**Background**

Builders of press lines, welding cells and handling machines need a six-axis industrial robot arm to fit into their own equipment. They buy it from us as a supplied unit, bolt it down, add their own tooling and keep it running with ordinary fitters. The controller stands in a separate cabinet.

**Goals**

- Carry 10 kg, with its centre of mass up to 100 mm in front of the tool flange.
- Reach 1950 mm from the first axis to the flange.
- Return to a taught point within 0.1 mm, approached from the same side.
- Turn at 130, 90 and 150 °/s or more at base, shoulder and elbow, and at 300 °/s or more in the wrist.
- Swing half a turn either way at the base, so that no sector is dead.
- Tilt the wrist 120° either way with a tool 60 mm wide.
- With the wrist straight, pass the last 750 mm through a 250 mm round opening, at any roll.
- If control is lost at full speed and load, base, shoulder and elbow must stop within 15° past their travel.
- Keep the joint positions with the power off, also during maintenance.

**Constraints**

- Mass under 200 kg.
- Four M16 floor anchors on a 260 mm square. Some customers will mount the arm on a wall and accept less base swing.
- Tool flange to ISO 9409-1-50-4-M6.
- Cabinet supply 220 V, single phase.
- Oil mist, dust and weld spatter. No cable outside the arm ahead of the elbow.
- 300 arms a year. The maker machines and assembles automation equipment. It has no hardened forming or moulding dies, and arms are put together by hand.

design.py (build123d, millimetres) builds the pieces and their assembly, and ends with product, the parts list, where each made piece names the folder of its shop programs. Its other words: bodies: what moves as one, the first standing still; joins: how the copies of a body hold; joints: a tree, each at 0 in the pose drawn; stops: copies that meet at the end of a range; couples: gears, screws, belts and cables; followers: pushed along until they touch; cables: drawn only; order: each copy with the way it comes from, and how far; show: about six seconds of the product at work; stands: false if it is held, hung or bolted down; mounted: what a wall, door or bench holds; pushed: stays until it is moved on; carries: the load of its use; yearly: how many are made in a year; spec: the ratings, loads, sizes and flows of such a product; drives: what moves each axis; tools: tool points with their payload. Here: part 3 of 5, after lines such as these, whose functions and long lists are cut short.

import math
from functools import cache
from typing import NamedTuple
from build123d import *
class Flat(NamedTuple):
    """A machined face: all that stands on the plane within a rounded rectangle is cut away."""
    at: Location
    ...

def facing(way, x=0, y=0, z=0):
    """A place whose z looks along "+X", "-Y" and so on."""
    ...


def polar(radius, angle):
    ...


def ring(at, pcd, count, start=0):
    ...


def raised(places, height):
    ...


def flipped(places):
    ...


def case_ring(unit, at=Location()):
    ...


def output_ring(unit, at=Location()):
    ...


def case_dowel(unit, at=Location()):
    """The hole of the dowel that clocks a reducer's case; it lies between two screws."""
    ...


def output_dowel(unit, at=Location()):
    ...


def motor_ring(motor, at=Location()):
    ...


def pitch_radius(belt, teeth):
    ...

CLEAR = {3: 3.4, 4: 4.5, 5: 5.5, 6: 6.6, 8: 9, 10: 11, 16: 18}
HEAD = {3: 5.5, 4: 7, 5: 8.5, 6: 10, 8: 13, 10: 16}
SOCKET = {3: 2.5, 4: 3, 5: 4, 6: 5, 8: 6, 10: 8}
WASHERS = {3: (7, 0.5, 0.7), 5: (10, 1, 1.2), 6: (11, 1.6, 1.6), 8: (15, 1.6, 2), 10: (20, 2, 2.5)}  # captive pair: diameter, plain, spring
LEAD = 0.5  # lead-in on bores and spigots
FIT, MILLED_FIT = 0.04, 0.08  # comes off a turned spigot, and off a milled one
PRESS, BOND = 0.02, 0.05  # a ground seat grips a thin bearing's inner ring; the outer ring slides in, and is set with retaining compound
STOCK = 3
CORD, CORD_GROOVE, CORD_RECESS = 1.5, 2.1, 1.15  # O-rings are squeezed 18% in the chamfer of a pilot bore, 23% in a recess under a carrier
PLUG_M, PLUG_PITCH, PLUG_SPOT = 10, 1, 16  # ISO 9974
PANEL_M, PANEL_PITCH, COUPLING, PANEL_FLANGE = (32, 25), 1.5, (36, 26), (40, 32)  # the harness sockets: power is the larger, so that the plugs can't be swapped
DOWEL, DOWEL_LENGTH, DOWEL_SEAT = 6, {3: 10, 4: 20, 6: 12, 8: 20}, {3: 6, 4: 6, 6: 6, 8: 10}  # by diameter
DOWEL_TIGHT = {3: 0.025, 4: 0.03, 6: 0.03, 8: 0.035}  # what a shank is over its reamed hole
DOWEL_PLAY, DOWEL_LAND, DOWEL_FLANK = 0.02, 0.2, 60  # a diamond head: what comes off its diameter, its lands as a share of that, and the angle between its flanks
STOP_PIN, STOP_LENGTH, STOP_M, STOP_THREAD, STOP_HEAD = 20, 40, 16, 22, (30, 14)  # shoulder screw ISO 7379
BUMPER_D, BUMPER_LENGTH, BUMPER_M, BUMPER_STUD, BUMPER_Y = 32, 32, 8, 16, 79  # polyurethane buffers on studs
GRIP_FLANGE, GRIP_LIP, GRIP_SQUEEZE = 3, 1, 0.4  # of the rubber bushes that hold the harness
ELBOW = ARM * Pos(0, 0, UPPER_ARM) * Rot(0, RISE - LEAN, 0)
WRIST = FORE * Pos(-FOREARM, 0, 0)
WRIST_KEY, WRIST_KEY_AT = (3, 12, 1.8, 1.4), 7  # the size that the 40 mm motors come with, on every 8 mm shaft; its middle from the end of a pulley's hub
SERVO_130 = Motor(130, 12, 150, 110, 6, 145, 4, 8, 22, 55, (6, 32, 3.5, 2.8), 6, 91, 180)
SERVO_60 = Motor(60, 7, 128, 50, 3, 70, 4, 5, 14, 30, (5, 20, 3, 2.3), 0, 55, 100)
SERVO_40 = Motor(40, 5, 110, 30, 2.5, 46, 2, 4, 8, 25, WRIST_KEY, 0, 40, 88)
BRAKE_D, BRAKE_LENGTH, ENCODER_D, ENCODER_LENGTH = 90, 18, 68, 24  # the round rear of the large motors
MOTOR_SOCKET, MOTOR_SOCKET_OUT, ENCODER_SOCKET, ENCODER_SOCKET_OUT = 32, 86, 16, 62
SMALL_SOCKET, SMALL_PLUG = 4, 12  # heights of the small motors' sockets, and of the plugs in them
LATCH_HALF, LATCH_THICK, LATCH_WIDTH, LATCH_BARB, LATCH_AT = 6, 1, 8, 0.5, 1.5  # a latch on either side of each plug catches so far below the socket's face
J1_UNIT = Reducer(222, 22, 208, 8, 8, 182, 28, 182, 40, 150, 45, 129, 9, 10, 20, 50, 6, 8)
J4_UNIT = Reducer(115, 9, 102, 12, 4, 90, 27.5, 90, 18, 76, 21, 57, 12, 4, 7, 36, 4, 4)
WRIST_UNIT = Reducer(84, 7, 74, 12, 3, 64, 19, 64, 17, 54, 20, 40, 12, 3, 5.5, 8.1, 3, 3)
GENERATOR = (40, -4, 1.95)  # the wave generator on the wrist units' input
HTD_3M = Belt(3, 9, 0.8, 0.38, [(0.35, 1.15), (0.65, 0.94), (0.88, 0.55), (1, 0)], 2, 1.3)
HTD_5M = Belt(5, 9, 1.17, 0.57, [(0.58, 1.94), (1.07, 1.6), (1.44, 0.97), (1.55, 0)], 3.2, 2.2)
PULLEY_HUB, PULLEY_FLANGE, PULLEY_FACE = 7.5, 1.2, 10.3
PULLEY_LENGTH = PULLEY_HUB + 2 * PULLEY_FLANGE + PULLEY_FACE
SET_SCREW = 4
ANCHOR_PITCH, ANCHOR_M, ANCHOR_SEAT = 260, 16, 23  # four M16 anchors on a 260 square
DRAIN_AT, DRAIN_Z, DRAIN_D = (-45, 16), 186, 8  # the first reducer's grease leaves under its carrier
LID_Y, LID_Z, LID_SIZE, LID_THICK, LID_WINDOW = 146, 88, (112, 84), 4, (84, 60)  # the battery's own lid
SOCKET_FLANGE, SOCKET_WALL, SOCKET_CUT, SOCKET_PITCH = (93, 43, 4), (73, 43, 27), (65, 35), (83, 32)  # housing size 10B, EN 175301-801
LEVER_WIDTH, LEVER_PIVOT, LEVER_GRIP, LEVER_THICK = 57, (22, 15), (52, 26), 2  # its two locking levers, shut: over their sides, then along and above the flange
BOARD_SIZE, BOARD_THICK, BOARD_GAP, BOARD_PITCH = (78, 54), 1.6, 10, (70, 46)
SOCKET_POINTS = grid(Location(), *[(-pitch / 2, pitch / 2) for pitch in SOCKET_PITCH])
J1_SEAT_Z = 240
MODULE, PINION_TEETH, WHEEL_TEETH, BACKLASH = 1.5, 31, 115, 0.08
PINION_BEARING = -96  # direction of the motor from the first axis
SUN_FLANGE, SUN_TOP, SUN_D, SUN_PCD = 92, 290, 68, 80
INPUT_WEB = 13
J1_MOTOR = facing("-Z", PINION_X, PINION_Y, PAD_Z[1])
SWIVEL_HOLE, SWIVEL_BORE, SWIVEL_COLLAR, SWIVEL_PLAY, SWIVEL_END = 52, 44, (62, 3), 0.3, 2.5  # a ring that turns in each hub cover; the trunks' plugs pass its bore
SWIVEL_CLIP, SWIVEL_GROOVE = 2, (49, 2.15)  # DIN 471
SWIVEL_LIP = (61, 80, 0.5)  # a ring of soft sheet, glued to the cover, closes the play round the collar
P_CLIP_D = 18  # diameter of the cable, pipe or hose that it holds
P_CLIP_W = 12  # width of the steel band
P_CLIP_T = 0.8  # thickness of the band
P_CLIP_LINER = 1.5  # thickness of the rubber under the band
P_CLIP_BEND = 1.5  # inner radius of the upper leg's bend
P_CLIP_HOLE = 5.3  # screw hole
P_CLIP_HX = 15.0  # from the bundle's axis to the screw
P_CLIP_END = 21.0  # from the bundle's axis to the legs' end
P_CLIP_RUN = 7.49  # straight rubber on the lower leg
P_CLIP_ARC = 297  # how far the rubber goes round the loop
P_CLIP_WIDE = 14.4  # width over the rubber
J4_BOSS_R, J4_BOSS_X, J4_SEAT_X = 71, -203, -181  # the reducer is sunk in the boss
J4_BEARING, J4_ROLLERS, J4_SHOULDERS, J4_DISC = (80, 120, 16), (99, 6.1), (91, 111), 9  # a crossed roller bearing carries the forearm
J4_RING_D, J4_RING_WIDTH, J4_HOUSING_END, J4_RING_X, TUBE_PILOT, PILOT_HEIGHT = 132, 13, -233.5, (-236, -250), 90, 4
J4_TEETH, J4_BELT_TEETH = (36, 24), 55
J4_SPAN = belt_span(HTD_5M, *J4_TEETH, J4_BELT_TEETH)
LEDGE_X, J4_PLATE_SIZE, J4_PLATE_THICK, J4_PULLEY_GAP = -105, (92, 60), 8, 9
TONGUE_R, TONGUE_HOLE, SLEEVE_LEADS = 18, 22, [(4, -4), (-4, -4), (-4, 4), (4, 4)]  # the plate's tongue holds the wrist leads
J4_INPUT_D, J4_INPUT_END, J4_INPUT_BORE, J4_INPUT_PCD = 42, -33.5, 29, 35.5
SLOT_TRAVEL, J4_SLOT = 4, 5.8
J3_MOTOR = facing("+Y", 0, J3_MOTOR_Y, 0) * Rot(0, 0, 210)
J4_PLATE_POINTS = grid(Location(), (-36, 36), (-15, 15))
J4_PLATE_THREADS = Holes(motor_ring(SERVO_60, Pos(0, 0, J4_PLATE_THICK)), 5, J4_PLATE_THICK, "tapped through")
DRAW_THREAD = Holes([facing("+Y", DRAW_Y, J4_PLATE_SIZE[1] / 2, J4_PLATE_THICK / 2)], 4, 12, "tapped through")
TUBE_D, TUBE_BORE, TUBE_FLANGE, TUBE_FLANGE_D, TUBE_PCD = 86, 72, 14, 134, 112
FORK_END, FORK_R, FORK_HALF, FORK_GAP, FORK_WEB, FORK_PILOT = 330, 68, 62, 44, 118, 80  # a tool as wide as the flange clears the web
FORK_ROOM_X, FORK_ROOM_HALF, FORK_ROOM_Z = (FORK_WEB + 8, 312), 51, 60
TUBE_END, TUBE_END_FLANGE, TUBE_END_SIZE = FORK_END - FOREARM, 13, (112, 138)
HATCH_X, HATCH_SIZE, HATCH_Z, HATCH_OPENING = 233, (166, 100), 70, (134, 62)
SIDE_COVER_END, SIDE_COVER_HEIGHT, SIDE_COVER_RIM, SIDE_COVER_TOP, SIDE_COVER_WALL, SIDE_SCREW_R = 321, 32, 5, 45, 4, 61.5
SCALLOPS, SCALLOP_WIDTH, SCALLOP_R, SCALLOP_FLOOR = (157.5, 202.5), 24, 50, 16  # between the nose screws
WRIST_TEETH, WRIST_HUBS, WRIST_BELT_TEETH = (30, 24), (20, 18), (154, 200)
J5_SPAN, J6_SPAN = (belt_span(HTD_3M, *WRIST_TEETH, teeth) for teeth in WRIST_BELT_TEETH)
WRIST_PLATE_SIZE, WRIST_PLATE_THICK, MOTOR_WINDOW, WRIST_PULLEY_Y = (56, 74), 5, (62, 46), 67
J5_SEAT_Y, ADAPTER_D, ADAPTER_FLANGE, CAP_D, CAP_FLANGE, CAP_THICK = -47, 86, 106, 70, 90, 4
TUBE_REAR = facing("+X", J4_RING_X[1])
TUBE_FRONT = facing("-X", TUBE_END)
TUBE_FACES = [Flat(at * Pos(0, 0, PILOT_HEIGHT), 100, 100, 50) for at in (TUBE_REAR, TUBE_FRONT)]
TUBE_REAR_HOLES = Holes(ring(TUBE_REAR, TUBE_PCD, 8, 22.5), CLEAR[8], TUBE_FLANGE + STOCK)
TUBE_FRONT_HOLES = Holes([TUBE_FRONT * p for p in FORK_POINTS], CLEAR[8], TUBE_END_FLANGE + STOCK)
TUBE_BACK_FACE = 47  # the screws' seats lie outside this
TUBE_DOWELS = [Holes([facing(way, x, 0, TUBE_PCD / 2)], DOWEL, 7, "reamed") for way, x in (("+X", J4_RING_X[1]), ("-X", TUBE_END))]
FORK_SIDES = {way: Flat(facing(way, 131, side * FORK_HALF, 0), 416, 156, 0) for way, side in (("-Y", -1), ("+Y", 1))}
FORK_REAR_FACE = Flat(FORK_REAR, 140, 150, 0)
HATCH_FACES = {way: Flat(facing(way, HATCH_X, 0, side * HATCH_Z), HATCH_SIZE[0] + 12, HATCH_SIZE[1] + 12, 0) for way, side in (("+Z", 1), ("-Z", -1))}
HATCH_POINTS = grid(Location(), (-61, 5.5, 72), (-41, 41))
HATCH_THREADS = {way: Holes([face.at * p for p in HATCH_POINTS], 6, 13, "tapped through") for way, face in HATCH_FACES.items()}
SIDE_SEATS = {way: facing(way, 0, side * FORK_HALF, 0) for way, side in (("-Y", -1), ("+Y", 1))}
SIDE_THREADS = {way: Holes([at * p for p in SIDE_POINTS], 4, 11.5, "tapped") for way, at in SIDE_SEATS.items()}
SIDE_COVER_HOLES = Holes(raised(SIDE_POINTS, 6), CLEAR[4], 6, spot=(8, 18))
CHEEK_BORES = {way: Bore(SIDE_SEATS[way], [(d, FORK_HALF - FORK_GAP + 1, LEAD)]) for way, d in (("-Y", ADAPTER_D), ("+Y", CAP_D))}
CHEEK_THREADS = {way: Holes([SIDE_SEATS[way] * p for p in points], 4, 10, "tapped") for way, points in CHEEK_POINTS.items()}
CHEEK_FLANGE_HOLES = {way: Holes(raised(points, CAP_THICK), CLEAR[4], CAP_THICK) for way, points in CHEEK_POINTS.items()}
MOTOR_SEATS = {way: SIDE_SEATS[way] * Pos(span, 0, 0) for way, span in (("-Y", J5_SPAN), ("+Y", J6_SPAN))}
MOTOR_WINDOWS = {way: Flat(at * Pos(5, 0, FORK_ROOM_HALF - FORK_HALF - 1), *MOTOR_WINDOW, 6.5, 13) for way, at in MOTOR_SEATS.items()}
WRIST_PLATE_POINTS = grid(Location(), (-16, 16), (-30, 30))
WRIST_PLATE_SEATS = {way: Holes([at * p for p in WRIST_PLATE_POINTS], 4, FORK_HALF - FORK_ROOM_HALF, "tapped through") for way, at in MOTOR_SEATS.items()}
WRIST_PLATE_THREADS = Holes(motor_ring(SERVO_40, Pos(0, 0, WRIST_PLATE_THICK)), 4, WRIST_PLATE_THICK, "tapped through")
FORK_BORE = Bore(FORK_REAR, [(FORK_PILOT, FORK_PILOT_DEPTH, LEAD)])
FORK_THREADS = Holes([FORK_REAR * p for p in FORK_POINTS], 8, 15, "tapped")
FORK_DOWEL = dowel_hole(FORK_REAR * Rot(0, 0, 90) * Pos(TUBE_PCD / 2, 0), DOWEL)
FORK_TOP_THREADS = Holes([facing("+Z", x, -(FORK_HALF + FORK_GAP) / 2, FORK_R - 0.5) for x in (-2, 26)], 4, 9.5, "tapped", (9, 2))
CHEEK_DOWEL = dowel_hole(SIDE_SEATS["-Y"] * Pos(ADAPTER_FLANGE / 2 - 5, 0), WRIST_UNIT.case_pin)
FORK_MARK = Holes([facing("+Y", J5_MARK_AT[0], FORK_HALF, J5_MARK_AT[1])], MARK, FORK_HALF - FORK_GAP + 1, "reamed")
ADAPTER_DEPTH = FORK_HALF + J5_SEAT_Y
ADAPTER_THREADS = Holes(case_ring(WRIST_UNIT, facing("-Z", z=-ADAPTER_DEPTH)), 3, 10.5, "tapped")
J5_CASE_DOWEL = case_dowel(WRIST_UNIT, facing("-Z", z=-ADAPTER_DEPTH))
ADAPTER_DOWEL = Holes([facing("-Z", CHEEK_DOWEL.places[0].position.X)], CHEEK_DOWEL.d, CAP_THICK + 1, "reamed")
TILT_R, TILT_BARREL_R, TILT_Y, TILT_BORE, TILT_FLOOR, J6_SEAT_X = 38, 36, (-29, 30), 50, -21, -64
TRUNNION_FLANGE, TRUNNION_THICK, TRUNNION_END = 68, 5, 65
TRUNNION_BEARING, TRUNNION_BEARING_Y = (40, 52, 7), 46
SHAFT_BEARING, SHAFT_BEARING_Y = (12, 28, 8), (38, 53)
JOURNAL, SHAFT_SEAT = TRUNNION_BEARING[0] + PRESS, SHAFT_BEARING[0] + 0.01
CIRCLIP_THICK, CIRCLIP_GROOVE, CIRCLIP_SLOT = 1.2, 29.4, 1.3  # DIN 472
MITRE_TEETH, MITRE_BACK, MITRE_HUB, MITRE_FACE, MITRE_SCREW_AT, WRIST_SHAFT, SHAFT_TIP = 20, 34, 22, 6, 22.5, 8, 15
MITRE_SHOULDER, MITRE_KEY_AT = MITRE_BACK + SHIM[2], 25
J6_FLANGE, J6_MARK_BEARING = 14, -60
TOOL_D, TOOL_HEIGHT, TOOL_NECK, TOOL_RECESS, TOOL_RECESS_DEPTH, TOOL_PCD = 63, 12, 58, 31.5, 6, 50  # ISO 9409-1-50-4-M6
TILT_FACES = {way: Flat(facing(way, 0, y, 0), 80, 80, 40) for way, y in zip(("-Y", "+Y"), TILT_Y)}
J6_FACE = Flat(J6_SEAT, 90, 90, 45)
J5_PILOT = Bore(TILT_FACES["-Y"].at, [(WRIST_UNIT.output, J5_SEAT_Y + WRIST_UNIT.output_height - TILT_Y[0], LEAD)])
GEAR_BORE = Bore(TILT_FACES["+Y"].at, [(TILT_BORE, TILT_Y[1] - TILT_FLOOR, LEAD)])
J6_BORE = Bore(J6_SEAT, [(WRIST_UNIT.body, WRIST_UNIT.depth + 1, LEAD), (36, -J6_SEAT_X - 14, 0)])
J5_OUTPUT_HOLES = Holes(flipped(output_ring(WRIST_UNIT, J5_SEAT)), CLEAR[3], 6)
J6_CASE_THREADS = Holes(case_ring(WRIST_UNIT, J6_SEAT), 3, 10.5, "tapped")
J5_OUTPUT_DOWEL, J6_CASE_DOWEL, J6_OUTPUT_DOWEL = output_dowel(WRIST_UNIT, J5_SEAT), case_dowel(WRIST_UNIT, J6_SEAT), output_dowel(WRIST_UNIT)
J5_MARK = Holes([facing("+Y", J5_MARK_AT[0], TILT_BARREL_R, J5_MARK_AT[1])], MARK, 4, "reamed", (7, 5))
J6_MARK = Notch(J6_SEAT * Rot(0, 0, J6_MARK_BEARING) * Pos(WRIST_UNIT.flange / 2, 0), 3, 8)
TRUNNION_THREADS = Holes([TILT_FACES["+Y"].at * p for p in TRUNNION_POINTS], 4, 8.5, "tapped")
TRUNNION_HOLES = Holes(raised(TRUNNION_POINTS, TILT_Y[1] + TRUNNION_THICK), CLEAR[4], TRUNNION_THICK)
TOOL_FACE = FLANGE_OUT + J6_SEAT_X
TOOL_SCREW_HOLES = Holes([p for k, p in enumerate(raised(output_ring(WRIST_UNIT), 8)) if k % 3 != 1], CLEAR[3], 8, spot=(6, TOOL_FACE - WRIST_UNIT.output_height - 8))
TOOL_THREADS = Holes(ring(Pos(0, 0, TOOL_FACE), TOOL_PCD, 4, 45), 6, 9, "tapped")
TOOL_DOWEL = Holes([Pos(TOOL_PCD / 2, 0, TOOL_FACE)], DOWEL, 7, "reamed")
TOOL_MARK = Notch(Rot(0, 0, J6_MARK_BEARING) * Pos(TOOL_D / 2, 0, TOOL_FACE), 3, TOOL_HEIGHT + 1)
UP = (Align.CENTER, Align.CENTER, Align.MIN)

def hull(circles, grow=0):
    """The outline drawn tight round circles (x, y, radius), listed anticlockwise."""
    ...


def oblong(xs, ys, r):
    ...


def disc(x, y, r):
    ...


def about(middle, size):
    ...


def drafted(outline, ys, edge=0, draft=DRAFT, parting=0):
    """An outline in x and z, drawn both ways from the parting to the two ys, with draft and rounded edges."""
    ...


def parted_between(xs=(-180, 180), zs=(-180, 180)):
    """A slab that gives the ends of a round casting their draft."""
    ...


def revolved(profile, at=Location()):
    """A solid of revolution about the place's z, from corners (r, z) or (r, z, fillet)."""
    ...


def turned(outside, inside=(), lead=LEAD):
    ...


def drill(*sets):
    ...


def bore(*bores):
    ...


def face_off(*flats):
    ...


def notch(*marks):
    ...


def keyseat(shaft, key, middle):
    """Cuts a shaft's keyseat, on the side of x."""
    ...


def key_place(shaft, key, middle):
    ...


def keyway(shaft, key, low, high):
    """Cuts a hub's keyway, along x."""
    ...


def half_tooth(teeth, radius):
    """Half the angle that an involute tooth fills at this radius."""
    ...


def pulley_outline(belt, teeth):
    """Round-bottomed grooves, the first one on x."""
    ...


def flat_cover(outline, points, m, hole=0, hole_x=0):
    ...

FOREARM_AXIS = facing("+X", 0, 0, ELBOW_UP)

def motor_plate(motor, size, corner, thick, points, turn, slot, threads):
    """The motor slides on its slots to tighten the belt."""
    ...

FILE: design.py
def make_j4_motor_plate():
    with BuildPart() as plate:
        add(motor_plate(SERVO_60, J4_PLATE_SIZE, 10, J4_PLATE_THICK, J4_PLATE_POINTS, 90, J4_SLOT, J4_PLATE_THREADS))
        with BuildSketch():  # the tongue
            with Locations((0, -J4_SPAN)):
                Circle(TONGUE_R)
                Rectangle(2 * TONGUE_R, J4_SPAN - J4_PLATE_SIZE[1] / 2, align=(Align.CENTER, Align.MIN))
                Circle(TONGUE_HOLE / 2, mode=Mode.SUBTRACT)
        extrude(amount=J4_PLATE_THICK)
        drill(DRAW_THREAD)
    return plate.part


def make_wrist_motor_plate():
    return motor_plate(SERVO_40, WRIST_PLATE_SIZE, 5, WRIST_PLATE_THICK, WRIST_PLATE_POINTS, 0, CLEAR[4], WRIST_PLATE_THREADS)


# ---------------------------------------------------------------- forearm and wrist

@cache
def forearm_tube_casting():
    rear, front, r = J4_RING_X[1], TUBE_END, TUBE_D / 2
    back, behind = front + TUBE_END_FLANGE + 2, rear - TUBE_FLANGE - 2
    with BuildPart() as casting:
        add(revolved([(0, front - 10), (FORK_PILOT / 2 + STOCK, front - 10), (FORK_PILOT / 2 + STOCK, front), (r + 4, front), (r + 4, back), (r, back + 10, 20), (r, behind - 10, 20), (r + 4, behind),
                      (TUBE_PILOT / 2 + STOCK, rear), (TUBE_PILOT / 2 + STOCK, rear + 10), (0, rear + 10)], facing("+X")))
        add(parted_between((front - PILOT_HEIGHT - STOCK, rear + PILOT_HEIGHT + STOCK)), mode=Mode.INTERSECT)
        with BuildPart():
            with Locations(facing("+X", rear)):
                Cylinder(TUBE_FLANGE_D / 2, 4 * TUBE_FLANGE)
            add(parted_between((behind - 1, rear + STOCK)), mode=Mode.INTERSECT)
        with BuildPart() as flange:
            add(drafted(Face(Wire.make_polygon([(x, z * (TUBE_END_SIZE[1] + 1) / 2) for x, z in ((front - STOCK, -1), (back + 0.5, -1), (back + 0.5, 1), (front - STOCK, 1))])), about(0, TUBE_END_SIZE[0])))
            fillet(flange.edges().filter_by(Axis.X).filter_by(lambda e: abs(e.center().Y) > 1), 11)
    return casting.part


@cache
def forearm_tube_core():
    ends = TUBE_END - 50, J4_RING_X[1] + 50
    return revolved([(0, ends[0] - 2), (TUBE_BORE / 2, ends[0]), (TUBE_BORE / 2, ends[1]), (0, ends[1] + 2)], facing("+X"))


def make_forearm_tube():
    wide = TUBE_END_SIZE[1]
    with BuildPart() as tube:
        add(forearm_tube_casting())
        add(forearm_tube_core(), mode=Mode.SUBTRACT)
        face_off(*TUBE_FACES)
        for at, d in ((TUBE_REAR, TUBE_PILOT - MILLED_FIT), (TUBE_FRONT, FORK_PILOT - MILLED_FIT)):  # flange faces and spigots
            add(revolved([(d / 2, 0), (wide, 0), (wide, PILOT_HEIGHT + 4), (d / 2 - LEAD, PILOT_HEIGHT + 4), (d / 2 - LEAD, PILOT_HEIGHT), (d / 2, PILOT_HEIGHT - LEAD)], at), mode=Mode.SUBTRACT)
        with BuildSketch(Plane(TUBE_REAR).offset(-TUBE_FLANGE)):  # seats of the screws
            Circle(wide)
            Circle(TUBE_BACK_FACE, mode=Mode.SUBTRACT)
        extrude(amount=-4, mode=Mode.SUBTRACT)
        with BuildSketch(Plane(TUBE_FRONT).offset(-TUBE_END_FLANGE)):
            Rectangle(2 * wide, 2 * wide)
            Rectangle(2 * wide, 2 * TUBE_BACK_FACE + 1, mode=Mode.SUBTRACT)
        extrude(amount=-4, mode=Mode.SUBTRACT)
        drill(TUBE_REAR_HOLES, TUBE_FRONT_HOLES, *TUBE_DOWELS)
    return tube.part


def nosed(r, end, corner, nose=0):
    """The wrist's outline: round about the fifth axis, square at the rear."""
    return hull([(nose, 0, r), (end - corner, corner - r, corner), (end - corner, r - corner, corner)])


@cache
def wrist_fork_casting():
    with BuildPart() as casting:
        add(drafted(nosed(FORK_R + 1, FORK_END + 4, 4), about(0, 2 * (FORK_HALF + STOCK))))
        add(drafted(oblong(about(HATCH_X, HATCH_SIZE[0] + 6), about(0, 2 * (HATCH_Z + STOCK)), 4), about(0, HATCH_SIZE[1] + 4), 2))
    return casting.part


@cache
def wrist_fork_cores():
    with BuildPart() as gap:
        add(drafted(oblong((-FORK_R - 35, FORK_WEB), about(0, 2 * FORK_R + 70), 16), about(0, 2 * FORK_GAP), 12))
        for side, d in ((-1, ADAPTER_D), (1, CAP_D)):
            add(drafted(disc(0, 0, d / 2 - 2), (0, side * (FORK_HALF + 25))))
    with BuildPart() as room:
        add(drafted(oblong(FORK_ROOM_X, about(0, 2 * FORK_ROOM_Z), 9), about(0, 2 * FORK_ROOM_HALF), 6))
        add(drafted(oblong(about(HATCH_X, HATCH_OPENING[0]), about(0, 2 * HATCH_Z + 70), 12), about(0, HATCH_OPENING[1]), 8))
        add(revolved([(0, FORK_ROOM_X[1] - 8), (TUBE_BORE / 2, FORK_ROOM_X[1] - 8), (TUBE_BORE / 2, FORK_END + 40), (0, FORK_END + 42)], facing("+X")))
    return gap.part, room.part


def make_wrist_fork():
    with BuildPart() as fork:
        add(wrist_fork_casting())
        add(wrist_fork_cores(), mode=Mode.SUBTRACT)
        face_off(*FORK_SIDES.values(), FORK_REAR_FACE, *HATCH_FACES.values(), *MOTOR_WINDOWS.values())
        bore(*CHEEK_BORES.values(), FORK_BORE)
        drill(*SIDE_THREADS.values(), *CHEEK_THREADS.values(), *WRIST_PLATE_SEATS.values(), *HATCH_THREADS.values(), FORK_THREADS, FORK_DOWEL, FORK_TOP_THREADS, CHEEK_DOWEL, FORK_MARK)
    return fork.part


SIDE_COVER_FACE = Flat(facing("-Z", (SIDE_COVER_END - FORK_R) / 2), SIDE_COVER_END + FORK_R + 10, 2 * FORK_R + 10, 0)


def side_cover_level(z, less, corner, nose=0):
    return Pos(0, 0, z) * nosed(FORK_R - less, SIDE_COVER_END - less, corner, nose)


@cache
def wrist_side_cover_casting():
    with BuildPart() as casting:
        loft([side_cover_level(-2, -0.3, 16), side_cover_level(SIDE_COVER_RIM, 0, 16), side_cover_level(SIDE_COVER_HEIGHT, FORK_R - SIDE_COVER_TOP, 8)], ruled=True)
        fillet(casting.faces().sort_by(Axis.Z)[-1].edges(), 5)
        with BuildPart(mode=Mode.SUBTRACT):  # scallops, whose floors fall to the rim
            with BuildSketch():
                with Locations(*[Location(polar(SCALLOP_R + 12, a), a) for a in SCALLOPS]):
                    RectangleRounded(22, SCALLOP_WIDTH - 2, 3)
            extrude(amount=SIDE_COVER_HEIGHT + 1, taper=-4)
            add(revolved([(0, -1), (FORK_R + 10, -1), (FORK_R, SIDE_COVER_RIM + 0.5), (SCALLOP_R, SCALLOP_FLOOR), (0, SCALLOP_FLOOR)]), mode=Mode.SUBTRACT)
    return casting.part


@cache
def wrist_side_cover_core():
    with BuildPart() as core:
        loft([side_cover_level(9, 14, 7, 14), side_cover_level(SIDE_COVER_HEIGHT - SIDE_COVER_WALL, FORK_R - SIDE_COVER_TOP + 3, 6, 4)])
        fillet(core.faces().sort_by(Axis.Z)[-1].edges(), 3)
        loft([side_cover_level(-20, 14, 6), side_cover_level(-2, 12, 8), side_cover_level(9, 13, 8)], ruled=True)
    return core.part


def make_wrist_side_cover():
    with BuildPart() as cover:
        add(wrist_side_cover_casting())
        add(wrist_side_cover_core(), mode=Mode.SUBTRACT)
        face_off(SIDE_COVER_FACE)
        drill(SIDE_COVER_HOLES)
    return cover.part


def make_wrist_hatch():
    return flat_cover(oblong(about(0, HATCH_SIZE[0]), about(0, HATCH_SIZE[1]), 8), HATCH_POINTS, 6)


ADAPTER = ([(ADAPTER_D - FIT, -ADAPTER_DEPTH, 0), (ADAPTER_FLANGE, 0, CAP_THICK)], [(WRIST_UNIT.body, -ADAPTER_DEPTH, CAP_THICK)])
CAP_LOW = TRUNNION_BEARING_Y - FORK_HALF
CAP_FLOOR = CAP_LOW + TRUNNION_BEARING[2] + 0.5  # the bearing finds its own depth; the reducer in the other cheek locates the axis
CAP = ([(CAP_D - FIT, CAP_LOW, 0), (CAP_FLANGE, 0, CAP_THICK)], [(TRUNNION_BEARING[1] + BOND, CAP_LOW, CAP_FLOOR), (48, CAP_FLOOR, CAP_THICK)])
JOURNAL_END = TRUNNION_BEARING_Y + TRUNNION_BEARING[2] + 1
TRUNNION = ([(TILT_BORE - FIT, TILT_Y[1] - 3, TILT_Y[1]), (TRUNNION_FLANGE, TILT_Y[1], TILT_Y[1] + TRUNNION_THICK), (44, TILT_Y[1] + TRUNNION_THICK, TRUNNION_BEARING_Y),
             (JOURNAL, TRUNNION_BEARING_Y, JOURNAL_END), (38, JOURNAL_END, TRUNNION_END)],
            [(24, TILT_Y[1] - 3, SHAFT_BEARING_Y[0]), (SHAFT_BEARING[1], SHAFT_BEARING_Y[0], TRUNNION_END)])
CIRCLIP_Y = SHAFT_BEARING_Y[1] + SHAFT_BEARING[2]
SHAFT_END = WRIST_PULLEY_Y + 20
BEVEL_SHAFT = [(WRIST_SHAFT - 0.02, SHAFT_TIP, MITRE_SHOULDER), (SHAFT_SEAT, MITRE_SHOULDER, SHAFT_BEARING_Y[0] + SHAFT_BEARING[2]), (15, SHAFT_BEARING_Y[0] + SHAFT_BEARING[2], SHAFT_BEARING_Y[1]),
               (SHAFT_SEAT, SHAFT_BEARING_Y[1], WRIST_PULLEY_Y), (WRIST_SHAFT - 0.02, WRIST_PULLEY_Y, SHAFT_END)]
SHAFT_KEYS = (MITRE_KEY_AT, WRIST_PULLEY_Y + WRIST_KEY_AT)


def make_j5_adapter():
    with BuildPart() as adapter:
        add(turned(*ADAPTER))
        drill(CHEEK_FLANGE_HOLES["-Y"], ADAPTER_THREADS, J5_CASE_DOWEL, ADAPTER_DOWEL)
    return adapter.part


def make_j5_bearing_seat():
    with BuildPart() as seat:
        add(turned(*CAP))
        drill(CHEEK_FLANGE_HOLES["+Y"])
    return seat.part


@cache
def tilting_body_casting():
    flange = WRIST_UNIT.flange / 2
    with BuildPart() as casting:
        add(drafted(disc(0, 0, TILT_R), (TILT_Y[0] - STOCK, TILT_Y[1] + STOCK), draft=1.5))
        add(revolved([(0, 15), (TILT_BARREL_R - 6, 15), (TILT_BARREL_R, 30), (TILT_BARREL_R, -J6_SEAT_X - J6_FLANGE - 7, 4), (flange, -J6_SEAT_X - J6_FLANGE - 1, 3), (flange, 10 - J6_SEAT_X), (0, 10 - J6_SEAT_X)], facing("-X")))
        add(parted_between((J6_SEAT_X - STOCK, 50)), mode=Mode.INTERSECT)
    return casting.part


@cache
def tilting_body_core():
    gears, unit = TILT_BORE / 2 - STOCK, WRIST_UNIT.body / 2 - STOCK
    with BuildPart() as core:
        add(revolved([(0, TILT_FLOOR + STOCK), (gears, TILT_FLOOR + STOCK, 3), (gears, TILT_Y[1] + STOCK), (gears - 2, TILT_Y[1] + 25), (0, TILT_Y[1] + 25)], facing("+Y")))
        add(revolved([(0, 0), (15, 0), (15, -J6_SEAT_X - WRIST_UNIT.depth + 2), (unit, -J6_SEAT_X - WRIST_UNIT.depth + 2), (unit, 25 - J6_SEAT_X), (0, 28 - J6_SEAT_X)], facing("-X")))
    return core.part


def make_tilting_body():
    with BuildPart() as body:
        add(tilting_body_casting())
        add(tilting_body_core(), mode=Mode.SUBTRACT)
        face_off(*TILT_FACES.values(), J6_FACE)
        bore(J5_PILOT, GEAR_BORE, J6_BORE)
        drill(J5_OUTPUT_HOLES, J6_CASE_THREADS, TRUNNION_THREADS, J5_OUTPUT_DOWEL, J6_CASE_DOWEL, J5_MARK)
        notch(J6_MARK)
    return body.part


def make_trunnion():  # carries the bevel shaft, and the tilting body in the far cheek
    with BuildPart() as trunnion:
        add(turned(*TRUNNION))
        with Locations((0, 0, CIRCLIP_Y + CIRCLIP_SLOT / 2)):
            Cylinder(CIRCLIP_GROOVE / 2, CIRCLIP_SLOT, mode=Mode.SUBTRACT)
        drill(TRUNNION_HOLES)
    return trunnion.part


def make_bevel_shaft():
    with BuildPart() as shaft:
        add(turned(BEVEL_SHAFT))
        for z in SHAFT_KEYS:
            keyseat(WRIST_SHAFT, WRIST_KEY, z)
    return shaft.part


TOOL = ([(TOOL_NECK, WRIST_UNIT.output_height - 2, TOOL_FACE - TOOL_HEIGHT), (TOOL_D - 0.02, TOOL_FACE - TOOL_HEIGHT, TOOL_FACE)],
        [(WRIST_UNIT.output, WRIST_UNIT.output_height - 2, WRIST_UNIT.output_height), (20, WRIST_UNIT.output_height, TOOL_FACE - TOOL_RECESS_DEPTH), (TOOL_RECESS, TOOL_FACE - TOOL_RECESS_DEPTH, TOOL_FACE)])

def make_tool_flange():  # ISO 9409-1-50-4-M6
    with BuildPart() as flange:
        add(turned(*TOOL))
        drill(TOOL_SCREW_HOLES, TOOL_THREADS, TOOL_DOWEL, J6_OUTPUT_DOWEL)
        notch(TOOL_MARK)
    return flange.part


# ---------------------------------------------------------------- bought parts

def plain_holes(places, d, depth):
    with Locations(*places):
        Cylinder(d / 2, depth, align=(Align.CENTER, Align.CENTER, Align.MAX), mode=Mode.SUBTRACT)


def hexagon_socket(across, top, depth):
    with BuildSketch(Plane.XY.offset(top)) as socket:
        RegularPolygon(across / 2, 6, major_radius=False)
    extrude(socket.sketch, -depth, mode=Mode.SUBTRACT)


def rotor_steps(motor, gap):
    """Journals and magnet drum, inside the case."""
    front, rear = -motor.flange - 6, -0.6 * motor.length
    return [(motor.shaft + gap / 10, rear - 0.25 * motor.length - gap, rear - gap), (0.5 * motor.side + gap, rear - gap, front + gap), (motor.shaft + gap / 10, front + gap, motor.spigot_height)]


def small_socket(motor, signal):
    return facing("+X", motor.side / 2 + SMALL_SOCKET, 0, -(motor.signal_at if signal else motor.power_at))


def plug_nose(signal, grow=0):
    """Power and encoder plugs are keyed on opposite sides, and differ in width."""
    half, side = (3, -1) if signal else (4, 1)
    return hull([(-half, -5, 0.5), (half, -5, 0.5), (half, 1 + 4 * (side > 0), 0.5), (-half, 1 + 4 * (side < 0), 0.5)], grow)


@cache
def make_servo_case(motor):
    """An AC servo with brake and absolute encoder. The shaft points along z, the sockets along x."""
    large, side = motor == SERVO_130, motor.side - (6 if motor == SERVO_130 else 0)
    with BuildPart() as case:
        with BuildSketch():
            RectangleRounded(motor.side, motor.side, 0.14 * motor.side)
        extrude(amount=-motor.flange)
        with BuildSketch(Plane.XY.offset(-motor.flange)) as section:
            Rectangle(side, side)
            chamfer(section.vertices(), 0.19 * side)
            with Locations(*ring(Location(), motor.pcd, 4, 45)):  # flutes for the screws
                Circle(HEAD[motor.m] / 2 + (5 if large else 1), mode=Mode.SUBTRACT)
        extrude(amount=motor.flange - motor.length)
        Cylinder((motor.spigot - FIT) / 2, motor.spigot_height, align=UP)
        for z in (0.2, 0.72):  # joints of the end shields
            with BuildSketch(Plane.XY.offset(-z * motor.length)):
                Rectangle(2 * side, 2 * side)
                Rectangle(side - 1, side - 1, mode=Mode.SUBTRACT)
            extrude(amount=0.8, mode=Mode.SUBTRACT)
        if large:
            rear = -motor.length - BRAKE_LENGTH
            add(revolved([(0, -motor.length), (BRAKE_D / 2, -motor.length), (BRAKE_D / 2, rear, 2), (ENCODER_D / 2, rear), (ENCODER_D / 2, rear - ENCODER_LENGTH, 4), (0, rear - ENCODER_LENGTH)]))
            plain_holes(ring(facing("-Z", z=rear), (BRAKE_D + ENCODER_D) / 2, 6), 5, 2)
            with Locations(facing("+X", side / 2 - 1, 0, -motor.power_at)):
                Box(42, 42, 9, align=UP)
                Cylinder(MOTOR_SOCKET / 2, MOTOR_SOCKET_OUT - side / 2 + 1, align=UP)
            with Locations(facing("+X", ENCODER_D / 2 - 2, 0, -motor.signal_at)):
                Cylinder(ENCODER_SOCKET / 2, ENCODER_SOCKET_OUT + 2 - ENCODER_D / 2, align=UP)
        else:
            for signal in (False, True):
                with Locations(small_socket(motor, signal)):
                    Box(2 * LATCH_HALF, 18, SMALL_SOCKET + 2, align=(Align.CENTER, Align.CENTER, Align.MAX))
                    with Locations((-LATCH_HALF, 0, -LATCH_AT), (LATCH_HALF, 0, -LATCH_AT)):  # catches
                        Box(2 * LATCH_BARB + 0.2, LATCH_WIDTH + 1, SMALL_SOCKET - LATCH_AT - 0.2, align=(Align.CENTER, Align.CENTER, Align.MAX), mode=Mode.SUBTRACT)
                extrude(Plane(small_socket(motor, signal)) * plug_nose(signal), 1 - SMALL_SOCKET, mode=Mode.SUBTRACT)
        plain_holes(motor_ring(motor), CLEAR[motor.m], motor.flange)
        add(turned(rotor_steps(motor, 0.6), lead=0), mode=Mode.SUBTRACT)
    return case.part


def key_middle(motor):
    return WRIST_PULLEY_Y - FORK_HALF + WRIST_KEY_AT if motor == SERVO_40 else motor.shaft_length - 5 - motor.key[1] / 2


@cache
def make_servo_shaft(motor):
    *inside, front = rotor_steps(motor, 0)
    with BuildPart() as shaft:
        add(turned([(d - 0.02, low, high) for d, low, high in (*inside, (motor.shaft, front[1], motor.shaft_length))]))
        keyseat(motor.shaft, motor.key, key_middle(motor))
        if motor.end_thread:
            plain_holes([Pos(0, 0, motor.shaft_length)], motor.end_thread, 18)
    return shaft.part


@cache
def make_key(motor):  # DIN 6885 A
    with BuildPart() as key:
        with BuildSketch():
            SlotOverall(motor.key[1], motor.key[0])
        extrude(amount=motor.key[0])
    return key.part


def motor_key(motor):
    return key_place(motor.shaft, motor.key, key_middle(motor))


def output_steps(unit, gap):
    """The output turns in the case on the unit's own main bearings."""
    low = -unit.depth if unit.flange > J4_UNIT.flange else 2
    return [(unit.output - FIT + gap, low - gap, 6 - gap), (unit.output + 6 + gap, 6 - gap, 13 + gap), (unit.output - FIT + gap, 13 + gap, unit.output_height)]


@cache
def make_reducer_case(unit):
    with BuildPart() as case:
        add(turned([(unit.body - FIT, -unit.depth, 0), (unit.flange, 0, unit.flange_height), (unit.nose - FIT, unit.flange_height, unit.nose_height)], [(unit.bore, -unit.depth, unit.nose_height)]))
        add(turned(output_steps(unit, 0.1), lead=0), mode=Mode.SUBTRACT)
        plain_holes(raised(case_ring(unit), unit.flange_height), CLEAR[unit.m], unit.flange_height)
        plain_holes(raised(case_dowel(unit).places, unit.flange_height), unit.case_pin, unit.flange_height)
        if unit == WRIST_UNIT:
            plain_holes([Pos(0, 0, 2)], GENERATOR[0] + 0.4, 2.05 - GENERATOR[1])
        if unit.sunk:
            plain_holes(raised(case_ring(unit), unit.flange_height), HEAD[unit.m] + 1, unit.sunk)
    return case.part


@cache
def make_reducer_output(unit):
    steps = output_steps(unit, 0)
    with BuildPart() as output:
        add(turned(steps))
        plain_holes([Pos(0, 0, unit.output_height if unit != WRIST_UNIT else 12)], unit.bore, 2 * unit.flange)
        if unit == J1_UNIT:
            plain_holes([Pos(0, 0, 0)], SUN_D + 0.1, unit.depth)
            plain_holes([Rot(0, 0, turn) * Pos(DRAIN_AT[0], -DRAIN_AT[1], unit.output_height) for turn in (0, 120, 240)], DRAIN_D, unit.output_height + unit.depth)  # grease ways
        plain_holes(output_ring(unit), unit.output_m, unit.output_thread)
        plain_holes(flipped(output_dowel(unit).places), unit.output_pin, DOWEL_SEAT[unit.output_pin] + 1)
    return output.part


def make_j1_sun():
    with BuildPart() as sun:
        add(turned([(SUN_D, J1_SEAT_Z + 0.1, SUN_TOP - 14), (SUN_FLANGE - FIT, SUN_TOP - 14, SUN_TOP)], [(J1_UNIT.bore, J1_SEAT_Z + 0.1, SUN_TOP)]))
        plain_holes(ring(Pos(0, 0, SUN_TOP), SUN_PCD, 6), 5, 12)
    return sun.part


def make_input_gear(motor, hub, stem, length):
    seat = motor.shaft_length + INPUT_WEB
    with BuildPart() as gear:
        add(turned([(hub, 8, seat), (stem - 0.1, seat, length)], [(motor.shaft, 8, motor.shaft_length), (CLEAR[6], motor.shaft_length, seat), (11, seat, length)]))
        keyway(motor.shaft, motor.key, 8, motor.shaft_length - 2)
    return gear.part


def make_j4_input():
    with BuildPart() as shaft:
        add(turned([(J4_INPUT_D - FIT, J4_INPUT_END, -J4_UNIT.depth - 0.4), (J4_UNIT.bore - 0.1, -J4_UNIT.depth - 0.4, J4_UNIT.output_height - 1)], [(J4_INPUT_BORE, J4_INPUT_END, J4_UNIT.output_height - 1)], 0.3))
        plain_holes(ring(facing("-Z", z=J4_INPUT_END), J4_INPUT_PCD, 6), 3, 5.5)
    return shaft.part


def make_wrist_input(length, shoulder, key):
    """Its sizes count back from the seat of the flange."""
    collar = [(WRIST_SHAFT - 0.02, -length, -shoulder), (SHAFT_BEARING[0], -shoulder, -WRIST_UNIT.depth - 0.5)]
    with BuildPart() as shaft:
        add(turned([*collar, (WRIST_SHAFT - 0.02, collar[1][2], GENERATOR[1]), GENERATOR, (WRIST_SHAFT - 0.02, GENERATOR[2], 11.9)], lead=0.3))
        keyseat(WRIST_SHAFT, WRIST_KEY, -key)
    return shaft.part


def set_screw_hole(z):
    with Locations(facing("+X", 0, 0, z)):
        Cylinder(SET_SCREW / 2, 30, align=UP, mode=Mode.SUBTRACT)


@cache
def make_pulley(pitch, teeth, shaft, hub):
    """A stock pulley with flanges; its set screw points along x."""
    belt = HTD_3M if pitch == 3 else HTD_5M
    with BuildPart() as pulley:
        Cylinder(hub / 2, PULLEY_HUB, align=UP)
        with Locations((0, 0, PULLEY_HUB), (0, 0, PULLEY_LENGTH - PULLEY_FLANGE)):
            Cylinder(pitch_radius(belt, teeth) + 1.7, PULLEY_FLANGE, align=UP)
        with BuildSketch(Plane.XY.offset(PULLEY_HUB + PULLEY_FLANGE)):
            add(pulley_outline(belt, teeth))
        extrude(amount=PULLEY_FACE)
        plain_holes([Pos(0, 0, PULLEY_LENGTH)], shaft, PULLEY_LENGTH)
        set_screw_hole(PULLEY_HUB / 2)
        keyway(shaft, SERVO_60.key if belt == HTD_5M else WRIST_KEY, 0, PULLEY_LENGTH)
    return pulley.part


def belt_phases(belt, teeth, span):
    """The angles at which a groove of each pulley meets a tooth of the belt."""
    r1, r2 = (pitch_radius(belt, n) for n in teeth)
    slant = math.asin((r1 - r2) / span)
    return [math.degrees(math.pi / 2 - slant + along / r) for along, r in ((belt.pitch / 2, r1), ((span * math.cos(slant) - belt.pitch / 2) % belt.pitch, r2))]


def make_belt(belt, teeth, span, count):
    """The first pulley turns about z, the second lies along x."""
    r1, r2 = (pitch_radius(belt, n) for n in teeth)
    slant = math.asin((r1 - r2) / span)
    run, wrap = span * math.cos(slant), r2 * (math.pi - 2 * slant)

    def point(s, h):
        if s < run:
            return (r1 + h) * math.sin(slant) + s * math.cos(slant), (r1 + h) * math.cos(slant) - s * math.sin(slant)
        if s < run + wrap:
            x, y = polar(r2 + h, math.degrees(math.pi / 2 - slant - (s - run) / r2))
            return span + x, y
        s -= run + wrap
        if s < run:
            return span + (r2 + h) * math.sin(slant) - s * math.cos(slant), -(r2 + h) * math.cos(slant) - s * math.sin(slant)
        return polar(r1 + h, math.degrees(slant - math.pi / 2 - (s - run) / r1))

    half = [(u, -belt.land - depth) for u, depth in belt.tooth]
    tooth = [(-u, h) for u, h in half[::-1]] + half
    inside = Wire.make_polygon([point((k + 0.5) * belt.pitch + u, h) for k in range(count) for u, h in tooth])
    with BuildPart() as loop:
        extrude(Face(hull([(0, 0, r1), (span, 0, r2)], belt.back).outer_wire(), [inside]), belt.width, dir=(0, 0, 1))
    return loop.part


@cache
def make_mitre_gear():
    """A stock straight bevel gear; the cones' apex is the origin."""
    pitch, virtual, lean = MODULE * MITRE_TEETH / 2, MITRE_TEETH * math.sqrt(2), math.sqrt(0.5)
    flank = []
    for h in (MODULE * f for f in (-1.25, -0.5, 0.25, 1)):
        r = pitch + h * lean
        flank.append((r / (pitch - h * lean), math.degrees((half_tooth(virtual, pitch / lean + h) * (pitch / lean + h) - 0.03) / r)))
    outline = [(spread, 360 * k / MITRE_TEETH + side * angle) for k in range(MITRE_TEETH) for side in (-1, 1) for spread, angle in flank[::-side]]
    toe = 1 - MITRE_FACE * lean / pitch
    tip, root = [(pitch + h * lean, pitch - h * lean) for h in (MODULE, -2.2 * MODULE)]
    with BuildPart() as gear:
        add(revolved([(WRIST_SHAFT / 2, toe * root[1]), (toe * root[0], toe * root[1]), (toe * tip[0] + 0.1, toe * tip[1] - 0.1), (tip[0] + 0.1, tip[1] - 0.1), root, (MITRE_HUB / 2, root[1]), (MITRE_HUB / 2, MITRE_BACK), (WRIST_SHAFT / 2, MITRE_BACK)]))
        add(Solid.make_loft([Wire.make_polygon([(*polar(spread * z, a), z) for spread, a in outline]) for z in (6, MITRE_BACK + 1)], ruled=True), mode=Mode.INTERSECT)
        set_screw_hole(MITRE_SCREW_AT)
        keyway(WRIST_SHAFT, WRIST_KEY, 0, MITRE_BACK)
    return gear.part


def make_sleeve(inside, outside, height):
    with BuildPart() as sleeve:
        add(turned([(outside, 0, height)], [(inside, 0, height)], min(height / 5, 1) * (height > 1)))
    return sleeve.part


def make_crossed_roller_ring(outer):
    (inside, outside, width), pitch, half = J4_BEARING, J4_ROLLERS[0] / 2, J4_ROLLERS[1] * math.sqrt(0.5)
    edge, r, broken = (pitch + 0.25, outside / 2, -0.8) if outer else (pitch - 0.25, inside / 2, 0.8)
    with BuildPart() as race:
        add(revolved([(r, 0.8), (r + broken, 0), (edge, 0), (edge, width / 2 - half), (edge + half, width / 2), (edge, width / 2 + half), (edge, width), (r + broken, width), (r, width - 0.8)]))
    return race.part


def make_stop_screw():  # ISO 7379; it stands on the end of its shoulder
    with BuildPart() as screw:
        add(turned([(STOP_M, -STOP_THREAD, 0), (STOP_PIN - 0.03, 0, STOP_LENGTH), (STOP_HEAD[0], STOP_LENGTH, STOP_LENGTH + STOP_HEAD[1])], lead=0.3))
        hexagon_socket(10, STOP_LENGTH + STOP_HEAD[1], 8)
    return screw.part


def make_stud_buffer():  # it stands on its steel plate
    with BuildPart() as buffer:
        add(turned([(BUMPER_M, -BUMPER_STUD, 0), (BUMPER_D, 0, BUMPER_LENGTH)]))
    return buffer.part


@cache
def make_bearing_ring(size, outer):
    bore_d, outside, width = size
    split = bore_d + (0.32 if size == SHAFT_BEARING else 0.4) * (outside - bore_d)
    with BuildPart() as race:
        add(turned([(outside if outer else split, 0, width)], [(split + 0.6 if outer else bore_d, 0, width)], 0.3))
    return race.part


def make_shaft_seal(size):
    r, room, w = size[0] / 2, (size[1] - size[0]) / 2, size[2]
    shell = [(0.93, 0), (1, 0.1), (1, 0.9), (0.93, 1), (0.76, 1), (0.72, 0.95), (0.72, 0.28)]
    lip = [(0.3, 0.28), (0.25, 0.42), (0.4, 0.6), (0.36, 0.88), (0.23, 0.95), (0, 0.72), (0.2, 0.28), (0.22, 0)]
    with BuildPart() as seal:
        add(revolved([(r + a * room, b * w) for a, b in shell] + [(r + a * w, b * w) for a, b in lip]))
    return seal.part


@cache
def make_o_ring(d):
    with BuildPart() as seal:
        Torus((d + CORD) / 2, CORD / 2)
    return seal.part


def make_circlip():  # DIN 472
    with BuildPart() as clip:
        with BuildSketch():
            Circle(CIRCLIP_GROOVE / 2)
            with Locations((0, -0.6)):
                Circle(12.4, mode=Mode.SUBTRACT)
            with Locations((-5, -11.6), (5, -11.6)):
                Circle(2)
                Circle(1, mode=Mode.SUBTRACT)
            with Locations((0, -13)):
                Rectangle(5.4, 8, mode=Mode.SUBTRACT)
        extrude(amount=CIRCLIP_THICK)
    return clip.part


def make_swivel_lip_ring():
    """It is cut narrower than the swivel's collar, so that its inner edge turns up and rides on it."""
    r, outside, thick = (SWIVEL_COLLAR[0] + FIT) / 2, SWIVEL_LIP[1] / 2, SWIVEL_LIP[2]
    with BuildPart() as lip:
        add(revolved([(r, 1.7), (r + 2.5, 0), (outside, 0), (outside, thick), (r + 2.65, thick), (r + 0.3, 2.1)]))
    return lip.part


def make_swivel_circlip():  # DIN 471
    r = SWIVEL_GROOVE[0] / 2
    with BuildPart() as clip:
        with BuildSketch():
            with Locations((0, 1)):
                Circle(r + 4.2)
            with Locations((-4.5, -r - 3), (4.5, -r - 3)):
                Circle(3.5)
                Circle(1.25, mode=Mode.SUBTRACT)
            Circle(r, mode=Mode.SUBTRACT)
            with Locations((0, -r)):
                Rectangle(3, 16, mode=Mode.SUBTRACT)
        extrude(amount=SWIVEL_CLIP)
    return clip.part


@cache
def make_screw(standard, m, length):
    """ISO 4762, ISO 7380, or ISO 4762 with a captive pair of washers."""
    with BuildPart() as screw:
        if standard == "ISO7380":
            top = 0.55 * m
            add(revolved([(0, -length), (m / 2, -length), (m / 2, 0), (0.95 * m, 0), (0.95 * m, 0.1 * m), (0.7 * m, 0.42 * m), (0.42 * m, top), (0, top)]))
            hexagon_socket(0.625 * m, top, 0.33 * m)
        else:
            d, plain, spring = WASHERS[m] if standard == "washers" else (0, 0, 0)
            under = [(d / 2, 0), (d / 2, plain), (HEAD[m] / 2 - 0.3, plain), (HEAD[m] / 2 - 0.3, plain + spring)] if d else []
            tip, top = plain + spring - length, plain + spring + m
            add(revolved([(0, tip), (0.4 * m, tip), (m / 2, tip + 0.1 * m), (m / 2, 0), *under, (HEAD[m] / 2, top - m), (HEAD[m] / 2, top - 0.1 * m), (HEAD[m] / 2 - 0.1 * m, top), (0, top)]))
            hexagon_socket(SOCKET[m], top, 0.55 * m)
    return screw.part


@cache
def make_set_screw(length):  # ISO 4026
    with BuildPart() as screw:
        add(turned([(SET_SCREW, -length, 0)], lead=0.4))
        hexagon_socket(2, 0, 2)
    return screw.part


def make_grease_plug():  # ISO 9974; the seal in its collar is left out
    with BuildPart() as plug:
        add(turned([(PLUG_M, -8, 0), (14, 0, 3)]))
        hexagon_socket(5, 3, 5)
    return plug.part


def make_dome_nut():  # DIN 1587
    with BuildPart() as nut:
        with BuildSketch():
            RegularPolygon(12, 6, major_radius=False)
        extrude(amount=12.8)
        add(revolved([(0, 12.8), (11.4, 12.8), (11.4, 32, 11), (0, 32)]))
        Cylinder(ANCHOR_M / 2, 19.2, align=UP, mode=Mode.SUBTRACT)
    return nut.part


@cache
def make_pin(d, low, high):
    with BuildPart() as pin:
        add(turned([(d, low, high)], lead=min(d / 10, 0.6)))
    return pin.part


@cache
def make_diamond_pin(d):
    """The round shank is pressed in. The head bears on two lands along y only, so it clocks a joint and leaves the centring to the spigot."""
    shank, length, land = DOWEL_SEAT[d], DOWEL_LENGTH[d], DOWEL_LAND * d
    slope = math.tan(math.radians(DOWEL_FLANK / 2))
    tip = (d + land / slope) / 2
    with BuildPart() as pin:
        add(turned([(d + DOWEL_TIGHT[d], 0, shank), (d - DOWEL_PLAY, shank, length)], lead=min(d / 10, 0.6)))
        with BuildSketch(Plane.XY.offset(shank)):
            Circle(d)
            Polygon((0, -tip), (tip * slope, 0), (0, tip), (-tip * slope, 0), align=None, mode=Mode.SUBTRACT)
        extrude(amount=length - shank, mode=Mode.SUBTRACT)
    return pin.part


def make_board_post():
    with BuildPart() as post:
        with BuildSketch():
            RegularPolygon(2.75, 6, major_radius=False)
        extrude(amount=BOARD_GAP)
        Cylinder(1.5, LID_THICK, align=(Align.CENTER, Align.CENTER, Align.MAX))
        plain_holes([Pos(0, 0, BOARD_GAP)], 3, 6)
    return post.part


def make_panel_socket(signal):
    with BuildPart() as socket:
        add(turned([(PANEL_M[signal], -12, 0), (PANEL_FLANGE[signal], 0, 4), (COUPLING[signal], 4, 16)]))
        plain_holes([Pos(0, 0, 16)], COUPLING[signal] - 7, 8)
        with Locations((COUPLING[signal] / 2 - 4, 0, 8)):  # key
            Box(2, 2, 7, align=UP)
    return socket.part


INSERT_SIZE, INSERT_BACK = (57, 27), 12


def locking_lever():
    """A stirrup round one end of a socket: two cheeks on pivot pins, whose horns go over the hood's pegs, and a bar for the fingers."""
    (x, z), half = LEVER_PIVOT, LEVER_WIDTH / 2
    with BuildPart() as lever:
        for y in (half, LEVER_THICK - half):
            with BuildSketch(Plane.XZ.offset(-y)):
                add(hull([(x, z, 5), (*LEVER_GRIP, 4), (x - 3, SOCKET_WALL[2] + 3, 4)]))
            extrude(amount=LEVER_THICK)
        with Locations(facing("+Y", LEVER_GRIP[0], 0, LEVER_GRIP[1])):
            Cylinder(3, LEVER_WIDTH - LEVER_THICK)
        with Locations(facing("+Y", x, SOCKET_WALL[1] / 2 - 1, z), facing("-Y", x, 1 - SOCKET_WALL[1] / 2, z)):
            Cylinder(3.5, half - SOCKET_WALL[1] / 2, align=UP)
    return lever.part


def make_base_socket(signal):  # its locking levers are drawn shut, as one with the housing
    with BuildPart() as socket:
        for length, width, height in (SOCKET_FLANGE, SOCKET_WALL):
            with BuildSketch():
                RectangleRounded(length, width, 4)
            extrude(amount=height)
        with BuildSketch(Plane.XY.offset(SOCKET_WALL[2])):  # the plug goes into this slot, one way round
            RectangleRounded(*SOCKET_CUT, 2)
            Rectangle(*INSERT_SIZE, mode=Mode.SUBTRACT)
            with Locations((INSERT_SIZE[0] / 2, 8 if signal else -8)):
                Rectangle(4, 6, mode=Mode.SUBTRACT)
        extrude(amount=-15, mode=Mode.SUBTRACT)
        for turn in (0, 180):
            with Locations(Rot(0, 0, turn)):
                add(locking_lever())
        Box(*INSERT_SIZE, INSERT_BACK, align=(Align.CENTER, Align.CENTER, Align.MAX))
        plain_holes(raised(SOCKET_POINTS, SOCKET_FLANGE[2]), CLEAR[4], SOCKET_FLANGE[2])
    return socket.part


TERMINAL_THICK, TERMINAL_WIRE = 0.8, (7.3, 0, 12)


def make_earth_terminal():
    with BuildPart() as terminal:
        with BuildSketch():
            add(hull([(0, 0, 4.75), (TERMINAL_WIRE[0], 0, 2.5)]))
            Circle(5.3 / 2, mode=Mode.SUBTRACT)
        extrude(amount=TERMINAL_THICK)
        with Locations(TERMINAL_WIRE[:2]):
            Cylinder(2.4, TERMINAL_WIRE[2], align=UP)
    return terminal.part


def make_p_clip_band():
    r, b = P_CLIP_D / 2 + P_CLIP_LINER + P_CLIP_T / 2, P_CLIP_BEND + P_CLIP_T / 2  # to the middle of the band: the loop, the upper leg's bend
    zl, zu = r + P_CLIP_T / 2, 1.5 * P_CLIP_T + 0.2
    fall = math.asin((zl - zu - b) / (r + b))
    xb = (r + b) * math.cos(fall)
    deg = math.degrees(fall)
    with BuildPart() as band:
        with BuildLine(Plane.XZ) as path:
            Line((P_CLIP_END, P_CLIP_T / 2), (0, P_CLIP_T / 2))
            CenterArc((0, zl), r, -90, -270 - deg)
            CenterArc((xb, zu + b), b, 180 - deg, 90 + deg)
            Line((xb, zu), (P_CLIP_END, zu))
        with BuildSketch(Plane(origin=(P_CLIP_END, 0, P_CLIP_T / 2), x_dir=(0, 1, 0), z_dir=(-1, 0, 0))):
            Rectangle(P_CLIP_W, P_CLIP_T)
        sweep(path=path.line)
        with Locations((P_CLIP_HX, 0)):
            Cylinder(P_CLIP_HOLE / 2, 10, mode=Mode.SUBTRACT)
        fillet(band.edges().filter_by(Axis.Z).group_by(Axis.X)[-1], 0.4 * P_CLIP_W)  # the legs' rounded ends
    return band.part


def make_p_clip_liner():
    r = P_CLIP_D / 2 + P_CLIP_LINER  # the band's inside
    zl = r + P_CLIP_T
    with BuildPart() as liner:
        with BuildSketch(Plane.YZ) as channel:  # a channel that grips the band's edges
            with Locations((0, (P_CLIP_T + P_CLIP_LINER - 0.8) / 2)):
                Rectangle(P_CLIP_WIDE, P_CLIP_T + P_CLIP_LINER + 0.8)
            with Locations((0, P_CLIP_T / 2)):
                Rectangle(P_CLIP_W + 0.1, P_CLIP_T + 0.1, mode=Mode.SUBTRACT)
            with Locations((0, -0.5)):
                Rectangle(P_CLIP_W - 4, 1.2, mode=Mode.SUBTRACT)
        extrude(amount=P_CLIP_RUN)
        revolve(channel.sketch, axis=Axis((0, 0, zl), (0, 1, 0)), revolution_arc=P_CLIP_ARC)
        split(bisect_by=Plane.XY)  # the screw presses the lips flat on the face below
    return liner.part


def make_clip_nut():  # ISO 7040
    with BuildPart() as nut:
        with BuildSketch():
            RegularPolygon(4, 6, major_radius=False, rotation=30)
        extrude(amount=4.7)
        Cylinder(3.6, 6.2, align=UP)
        Cylinder(2.5, 6.2, align=UP, mode=Mode.SUBTRACT)
    return nut.part


def make_cable_grip(d, length, leads):
    """A split rubber bush that closes round each lead (x, y, diameter)."""
    with BuildPart() as grip:
        add(turned([(d + 4, -length - GRIP_LIP, -length), (d, -length, 0), (d + 6, 0, GRIP_FLANGE)], lead=0.3))
        for x, y, lead in leads:
            plain_holes([Pos(x, y, GRIP_FLANGE)], lead, GRIP_FLANGE + length + GRIP_LIP)
    return grip.part


HARNESS_PLUG_END = 56


def make_harness_plug(signal):
    d = COUPLING[signal]
    with BuildPart() as plug:
        add(turned([(d + 5, 6, 24), (d - 1, 24, 46), (d - 7, 46, HARNESS_PLUG_END)]))
        plain_holes([facing("-Z", z=6)], d, 10)
    return plug.part


def make_small_plug(signal):
    """Its two latches snap into the socket, and let go when their tips are spread. It passes the sleeve of the fourth axis, so that the wrist's leads can be drawn back for a change of the belt."""
    high, inner, catch, tip = SMALL_PLUG - SMALL_SOCKET, LATCH_HALF + 0.1, -LATCH_AT - 0.05, 0.5 - SMALL_SOCKET
    outer, barb = inner + LATCH_THICK, LATCH_HALF - LATCH_BARB
    with BuildPart() as plug:
        Box(10, 14, high, align=UP)
        extrude(plug_nose(signal, -0.05), SMALL_SOCKET - 1.5, dir=(0, 0, -1))
        with BuildSketch(Plane.XZ):
            Polygon((0, high), (0, high - 1.5), (inner, high - 1.5), (inner, catch), (barb, catch), (barb, catch - 0.4), (inner + 0.3, tip), (outer + 0.6, tip), (outer + 0.6, tip + 0.8),
                    (outer, tip + 1.4), (outer, high), align=None)
            mirror(about=Plane.YZ)
        extrude(amount=LATCH_WIDTH / 2, both=True)
    return plug.part


ELBOW_PLUG_BEND, ELBOW_PLUG_OUT, ELBOW_PLUG_END = 22, 62, 52


def make_motor_plug():
    """An angled plug for power and brake; the cable leaves along x."""
    with BuildPart() as plug:
        with BuildLine(Plane.XZ) as path:
            FilletPolyline((0, 20), (0, ELBOW_PLUG_OUT), (ELBOW_PLUG_END - 18, ELBOW_PLUG_OUT), radius=ELBOW_PLUG_BEND)
        with BuildSketch(Plane.XY.offset(20)):
            Circle(18)
        sweep(path=path.line)
        add(turned([(43, -13, 6), (39, 6, 12), (42, 12, 24)], lead=1))
        add(facing("+X", 0, 0, ELBOW_PLUG_OUT) * turned([(39, ELBOW_PLUG_END - 22, ELBOW_PLUG_END - 10), (26, ELBOW_PLUG_END - 10, ELBOW_PLUG_END)], lead=1))
        plain_holes([facing("-Z", z=-13)], MOTOR_SOCKET, 13)
    return plug.part


ENCODER_PLUG_OUT, ENCODER_PLUG_END = 10, 32


def make_encoder_plug():
    with BuildPart() as plug:
        add(turned([(21, -10, 0), (17, 0, ENCODER_PLUG_OUT + 8)], lead=1))
        add(facing("+X", 0, 0, ENCODER_PLUG_OUT) * turned([(13, 0, ENCODER_PLUG_END - 8), (9, ENCODER_PLUG_END - 8, ENCODER_PLUG_END)]))
        plain_holes([facing("-Z", z=-10)], ENCODER_SOCKET, 10)
    return plug.part


# ---------------------------------------------------------------- places of the turning parts

FLIP = Rot(180, 0, 0)
WHEEL_AT = Rot(0, 0, PINION_BEARING + 180 / WHEEL_TEETH)
J1_ROTOR = J1_MOTOR * Rot(0, 0, -PINION_BEARING - 180)
J3_ROTOR = ELBOW * J3_MOTOR
J4_PHASES = belt_phases(HTD_5M, J4_TEETH, J4_SPAN)
J4_BELT_LINE = ELBOW * FOREARM_AXIS * Rot(0, 0, 90)
J4_PULLEY_AT = J4_BELT_LINE * Pos(0, 0, J4_SEAT_X - J4_INPUT_END) * Rot(0, 0, J4_PHASES[0])
J4_ROTOR = J4_BELT_LINE * Pos(J4_SPAN, 0, LEDGE_X + J4_PLATE_THICK) * Rot(0, 0, J4_PHASES[1]) * FLIP
J4_SMALL_PULLEY = J4_ROTOR * Pos(0, 0, J4_PULLEY_GAP)
NEAR, FAR = (WRIST * SIDE_SEATS[way] for way in ("-Y", "+Y"))
J5_PHASES, J6_PHASES = (belt_phases(HTD_3M, WRIST_TEETH, span) for span in (J5_SPAN, J6_SPAN))
J5_INPUT, BEVEL_INPUT = NEAR * Rot(0, 0, J5_PHASES[0]), FAR * Rot(0, 0, J6_PHASES[0])
J5_CASE, J6_CASE = WRIST * MOTOR_SEATS["-Y"], WRIST * MOTOR_SEATS["+Y"]
J5_ROTOR, J6_ROTOR = J5_CASE * Rot(0, 0, J5_PHASES[1]), J6_CASE * Rot(0, 0, J6_PHASES[1])
ON_PULLEY = Pos(0, 0, WRIST_PULLEY_Y - FORK_HALF)
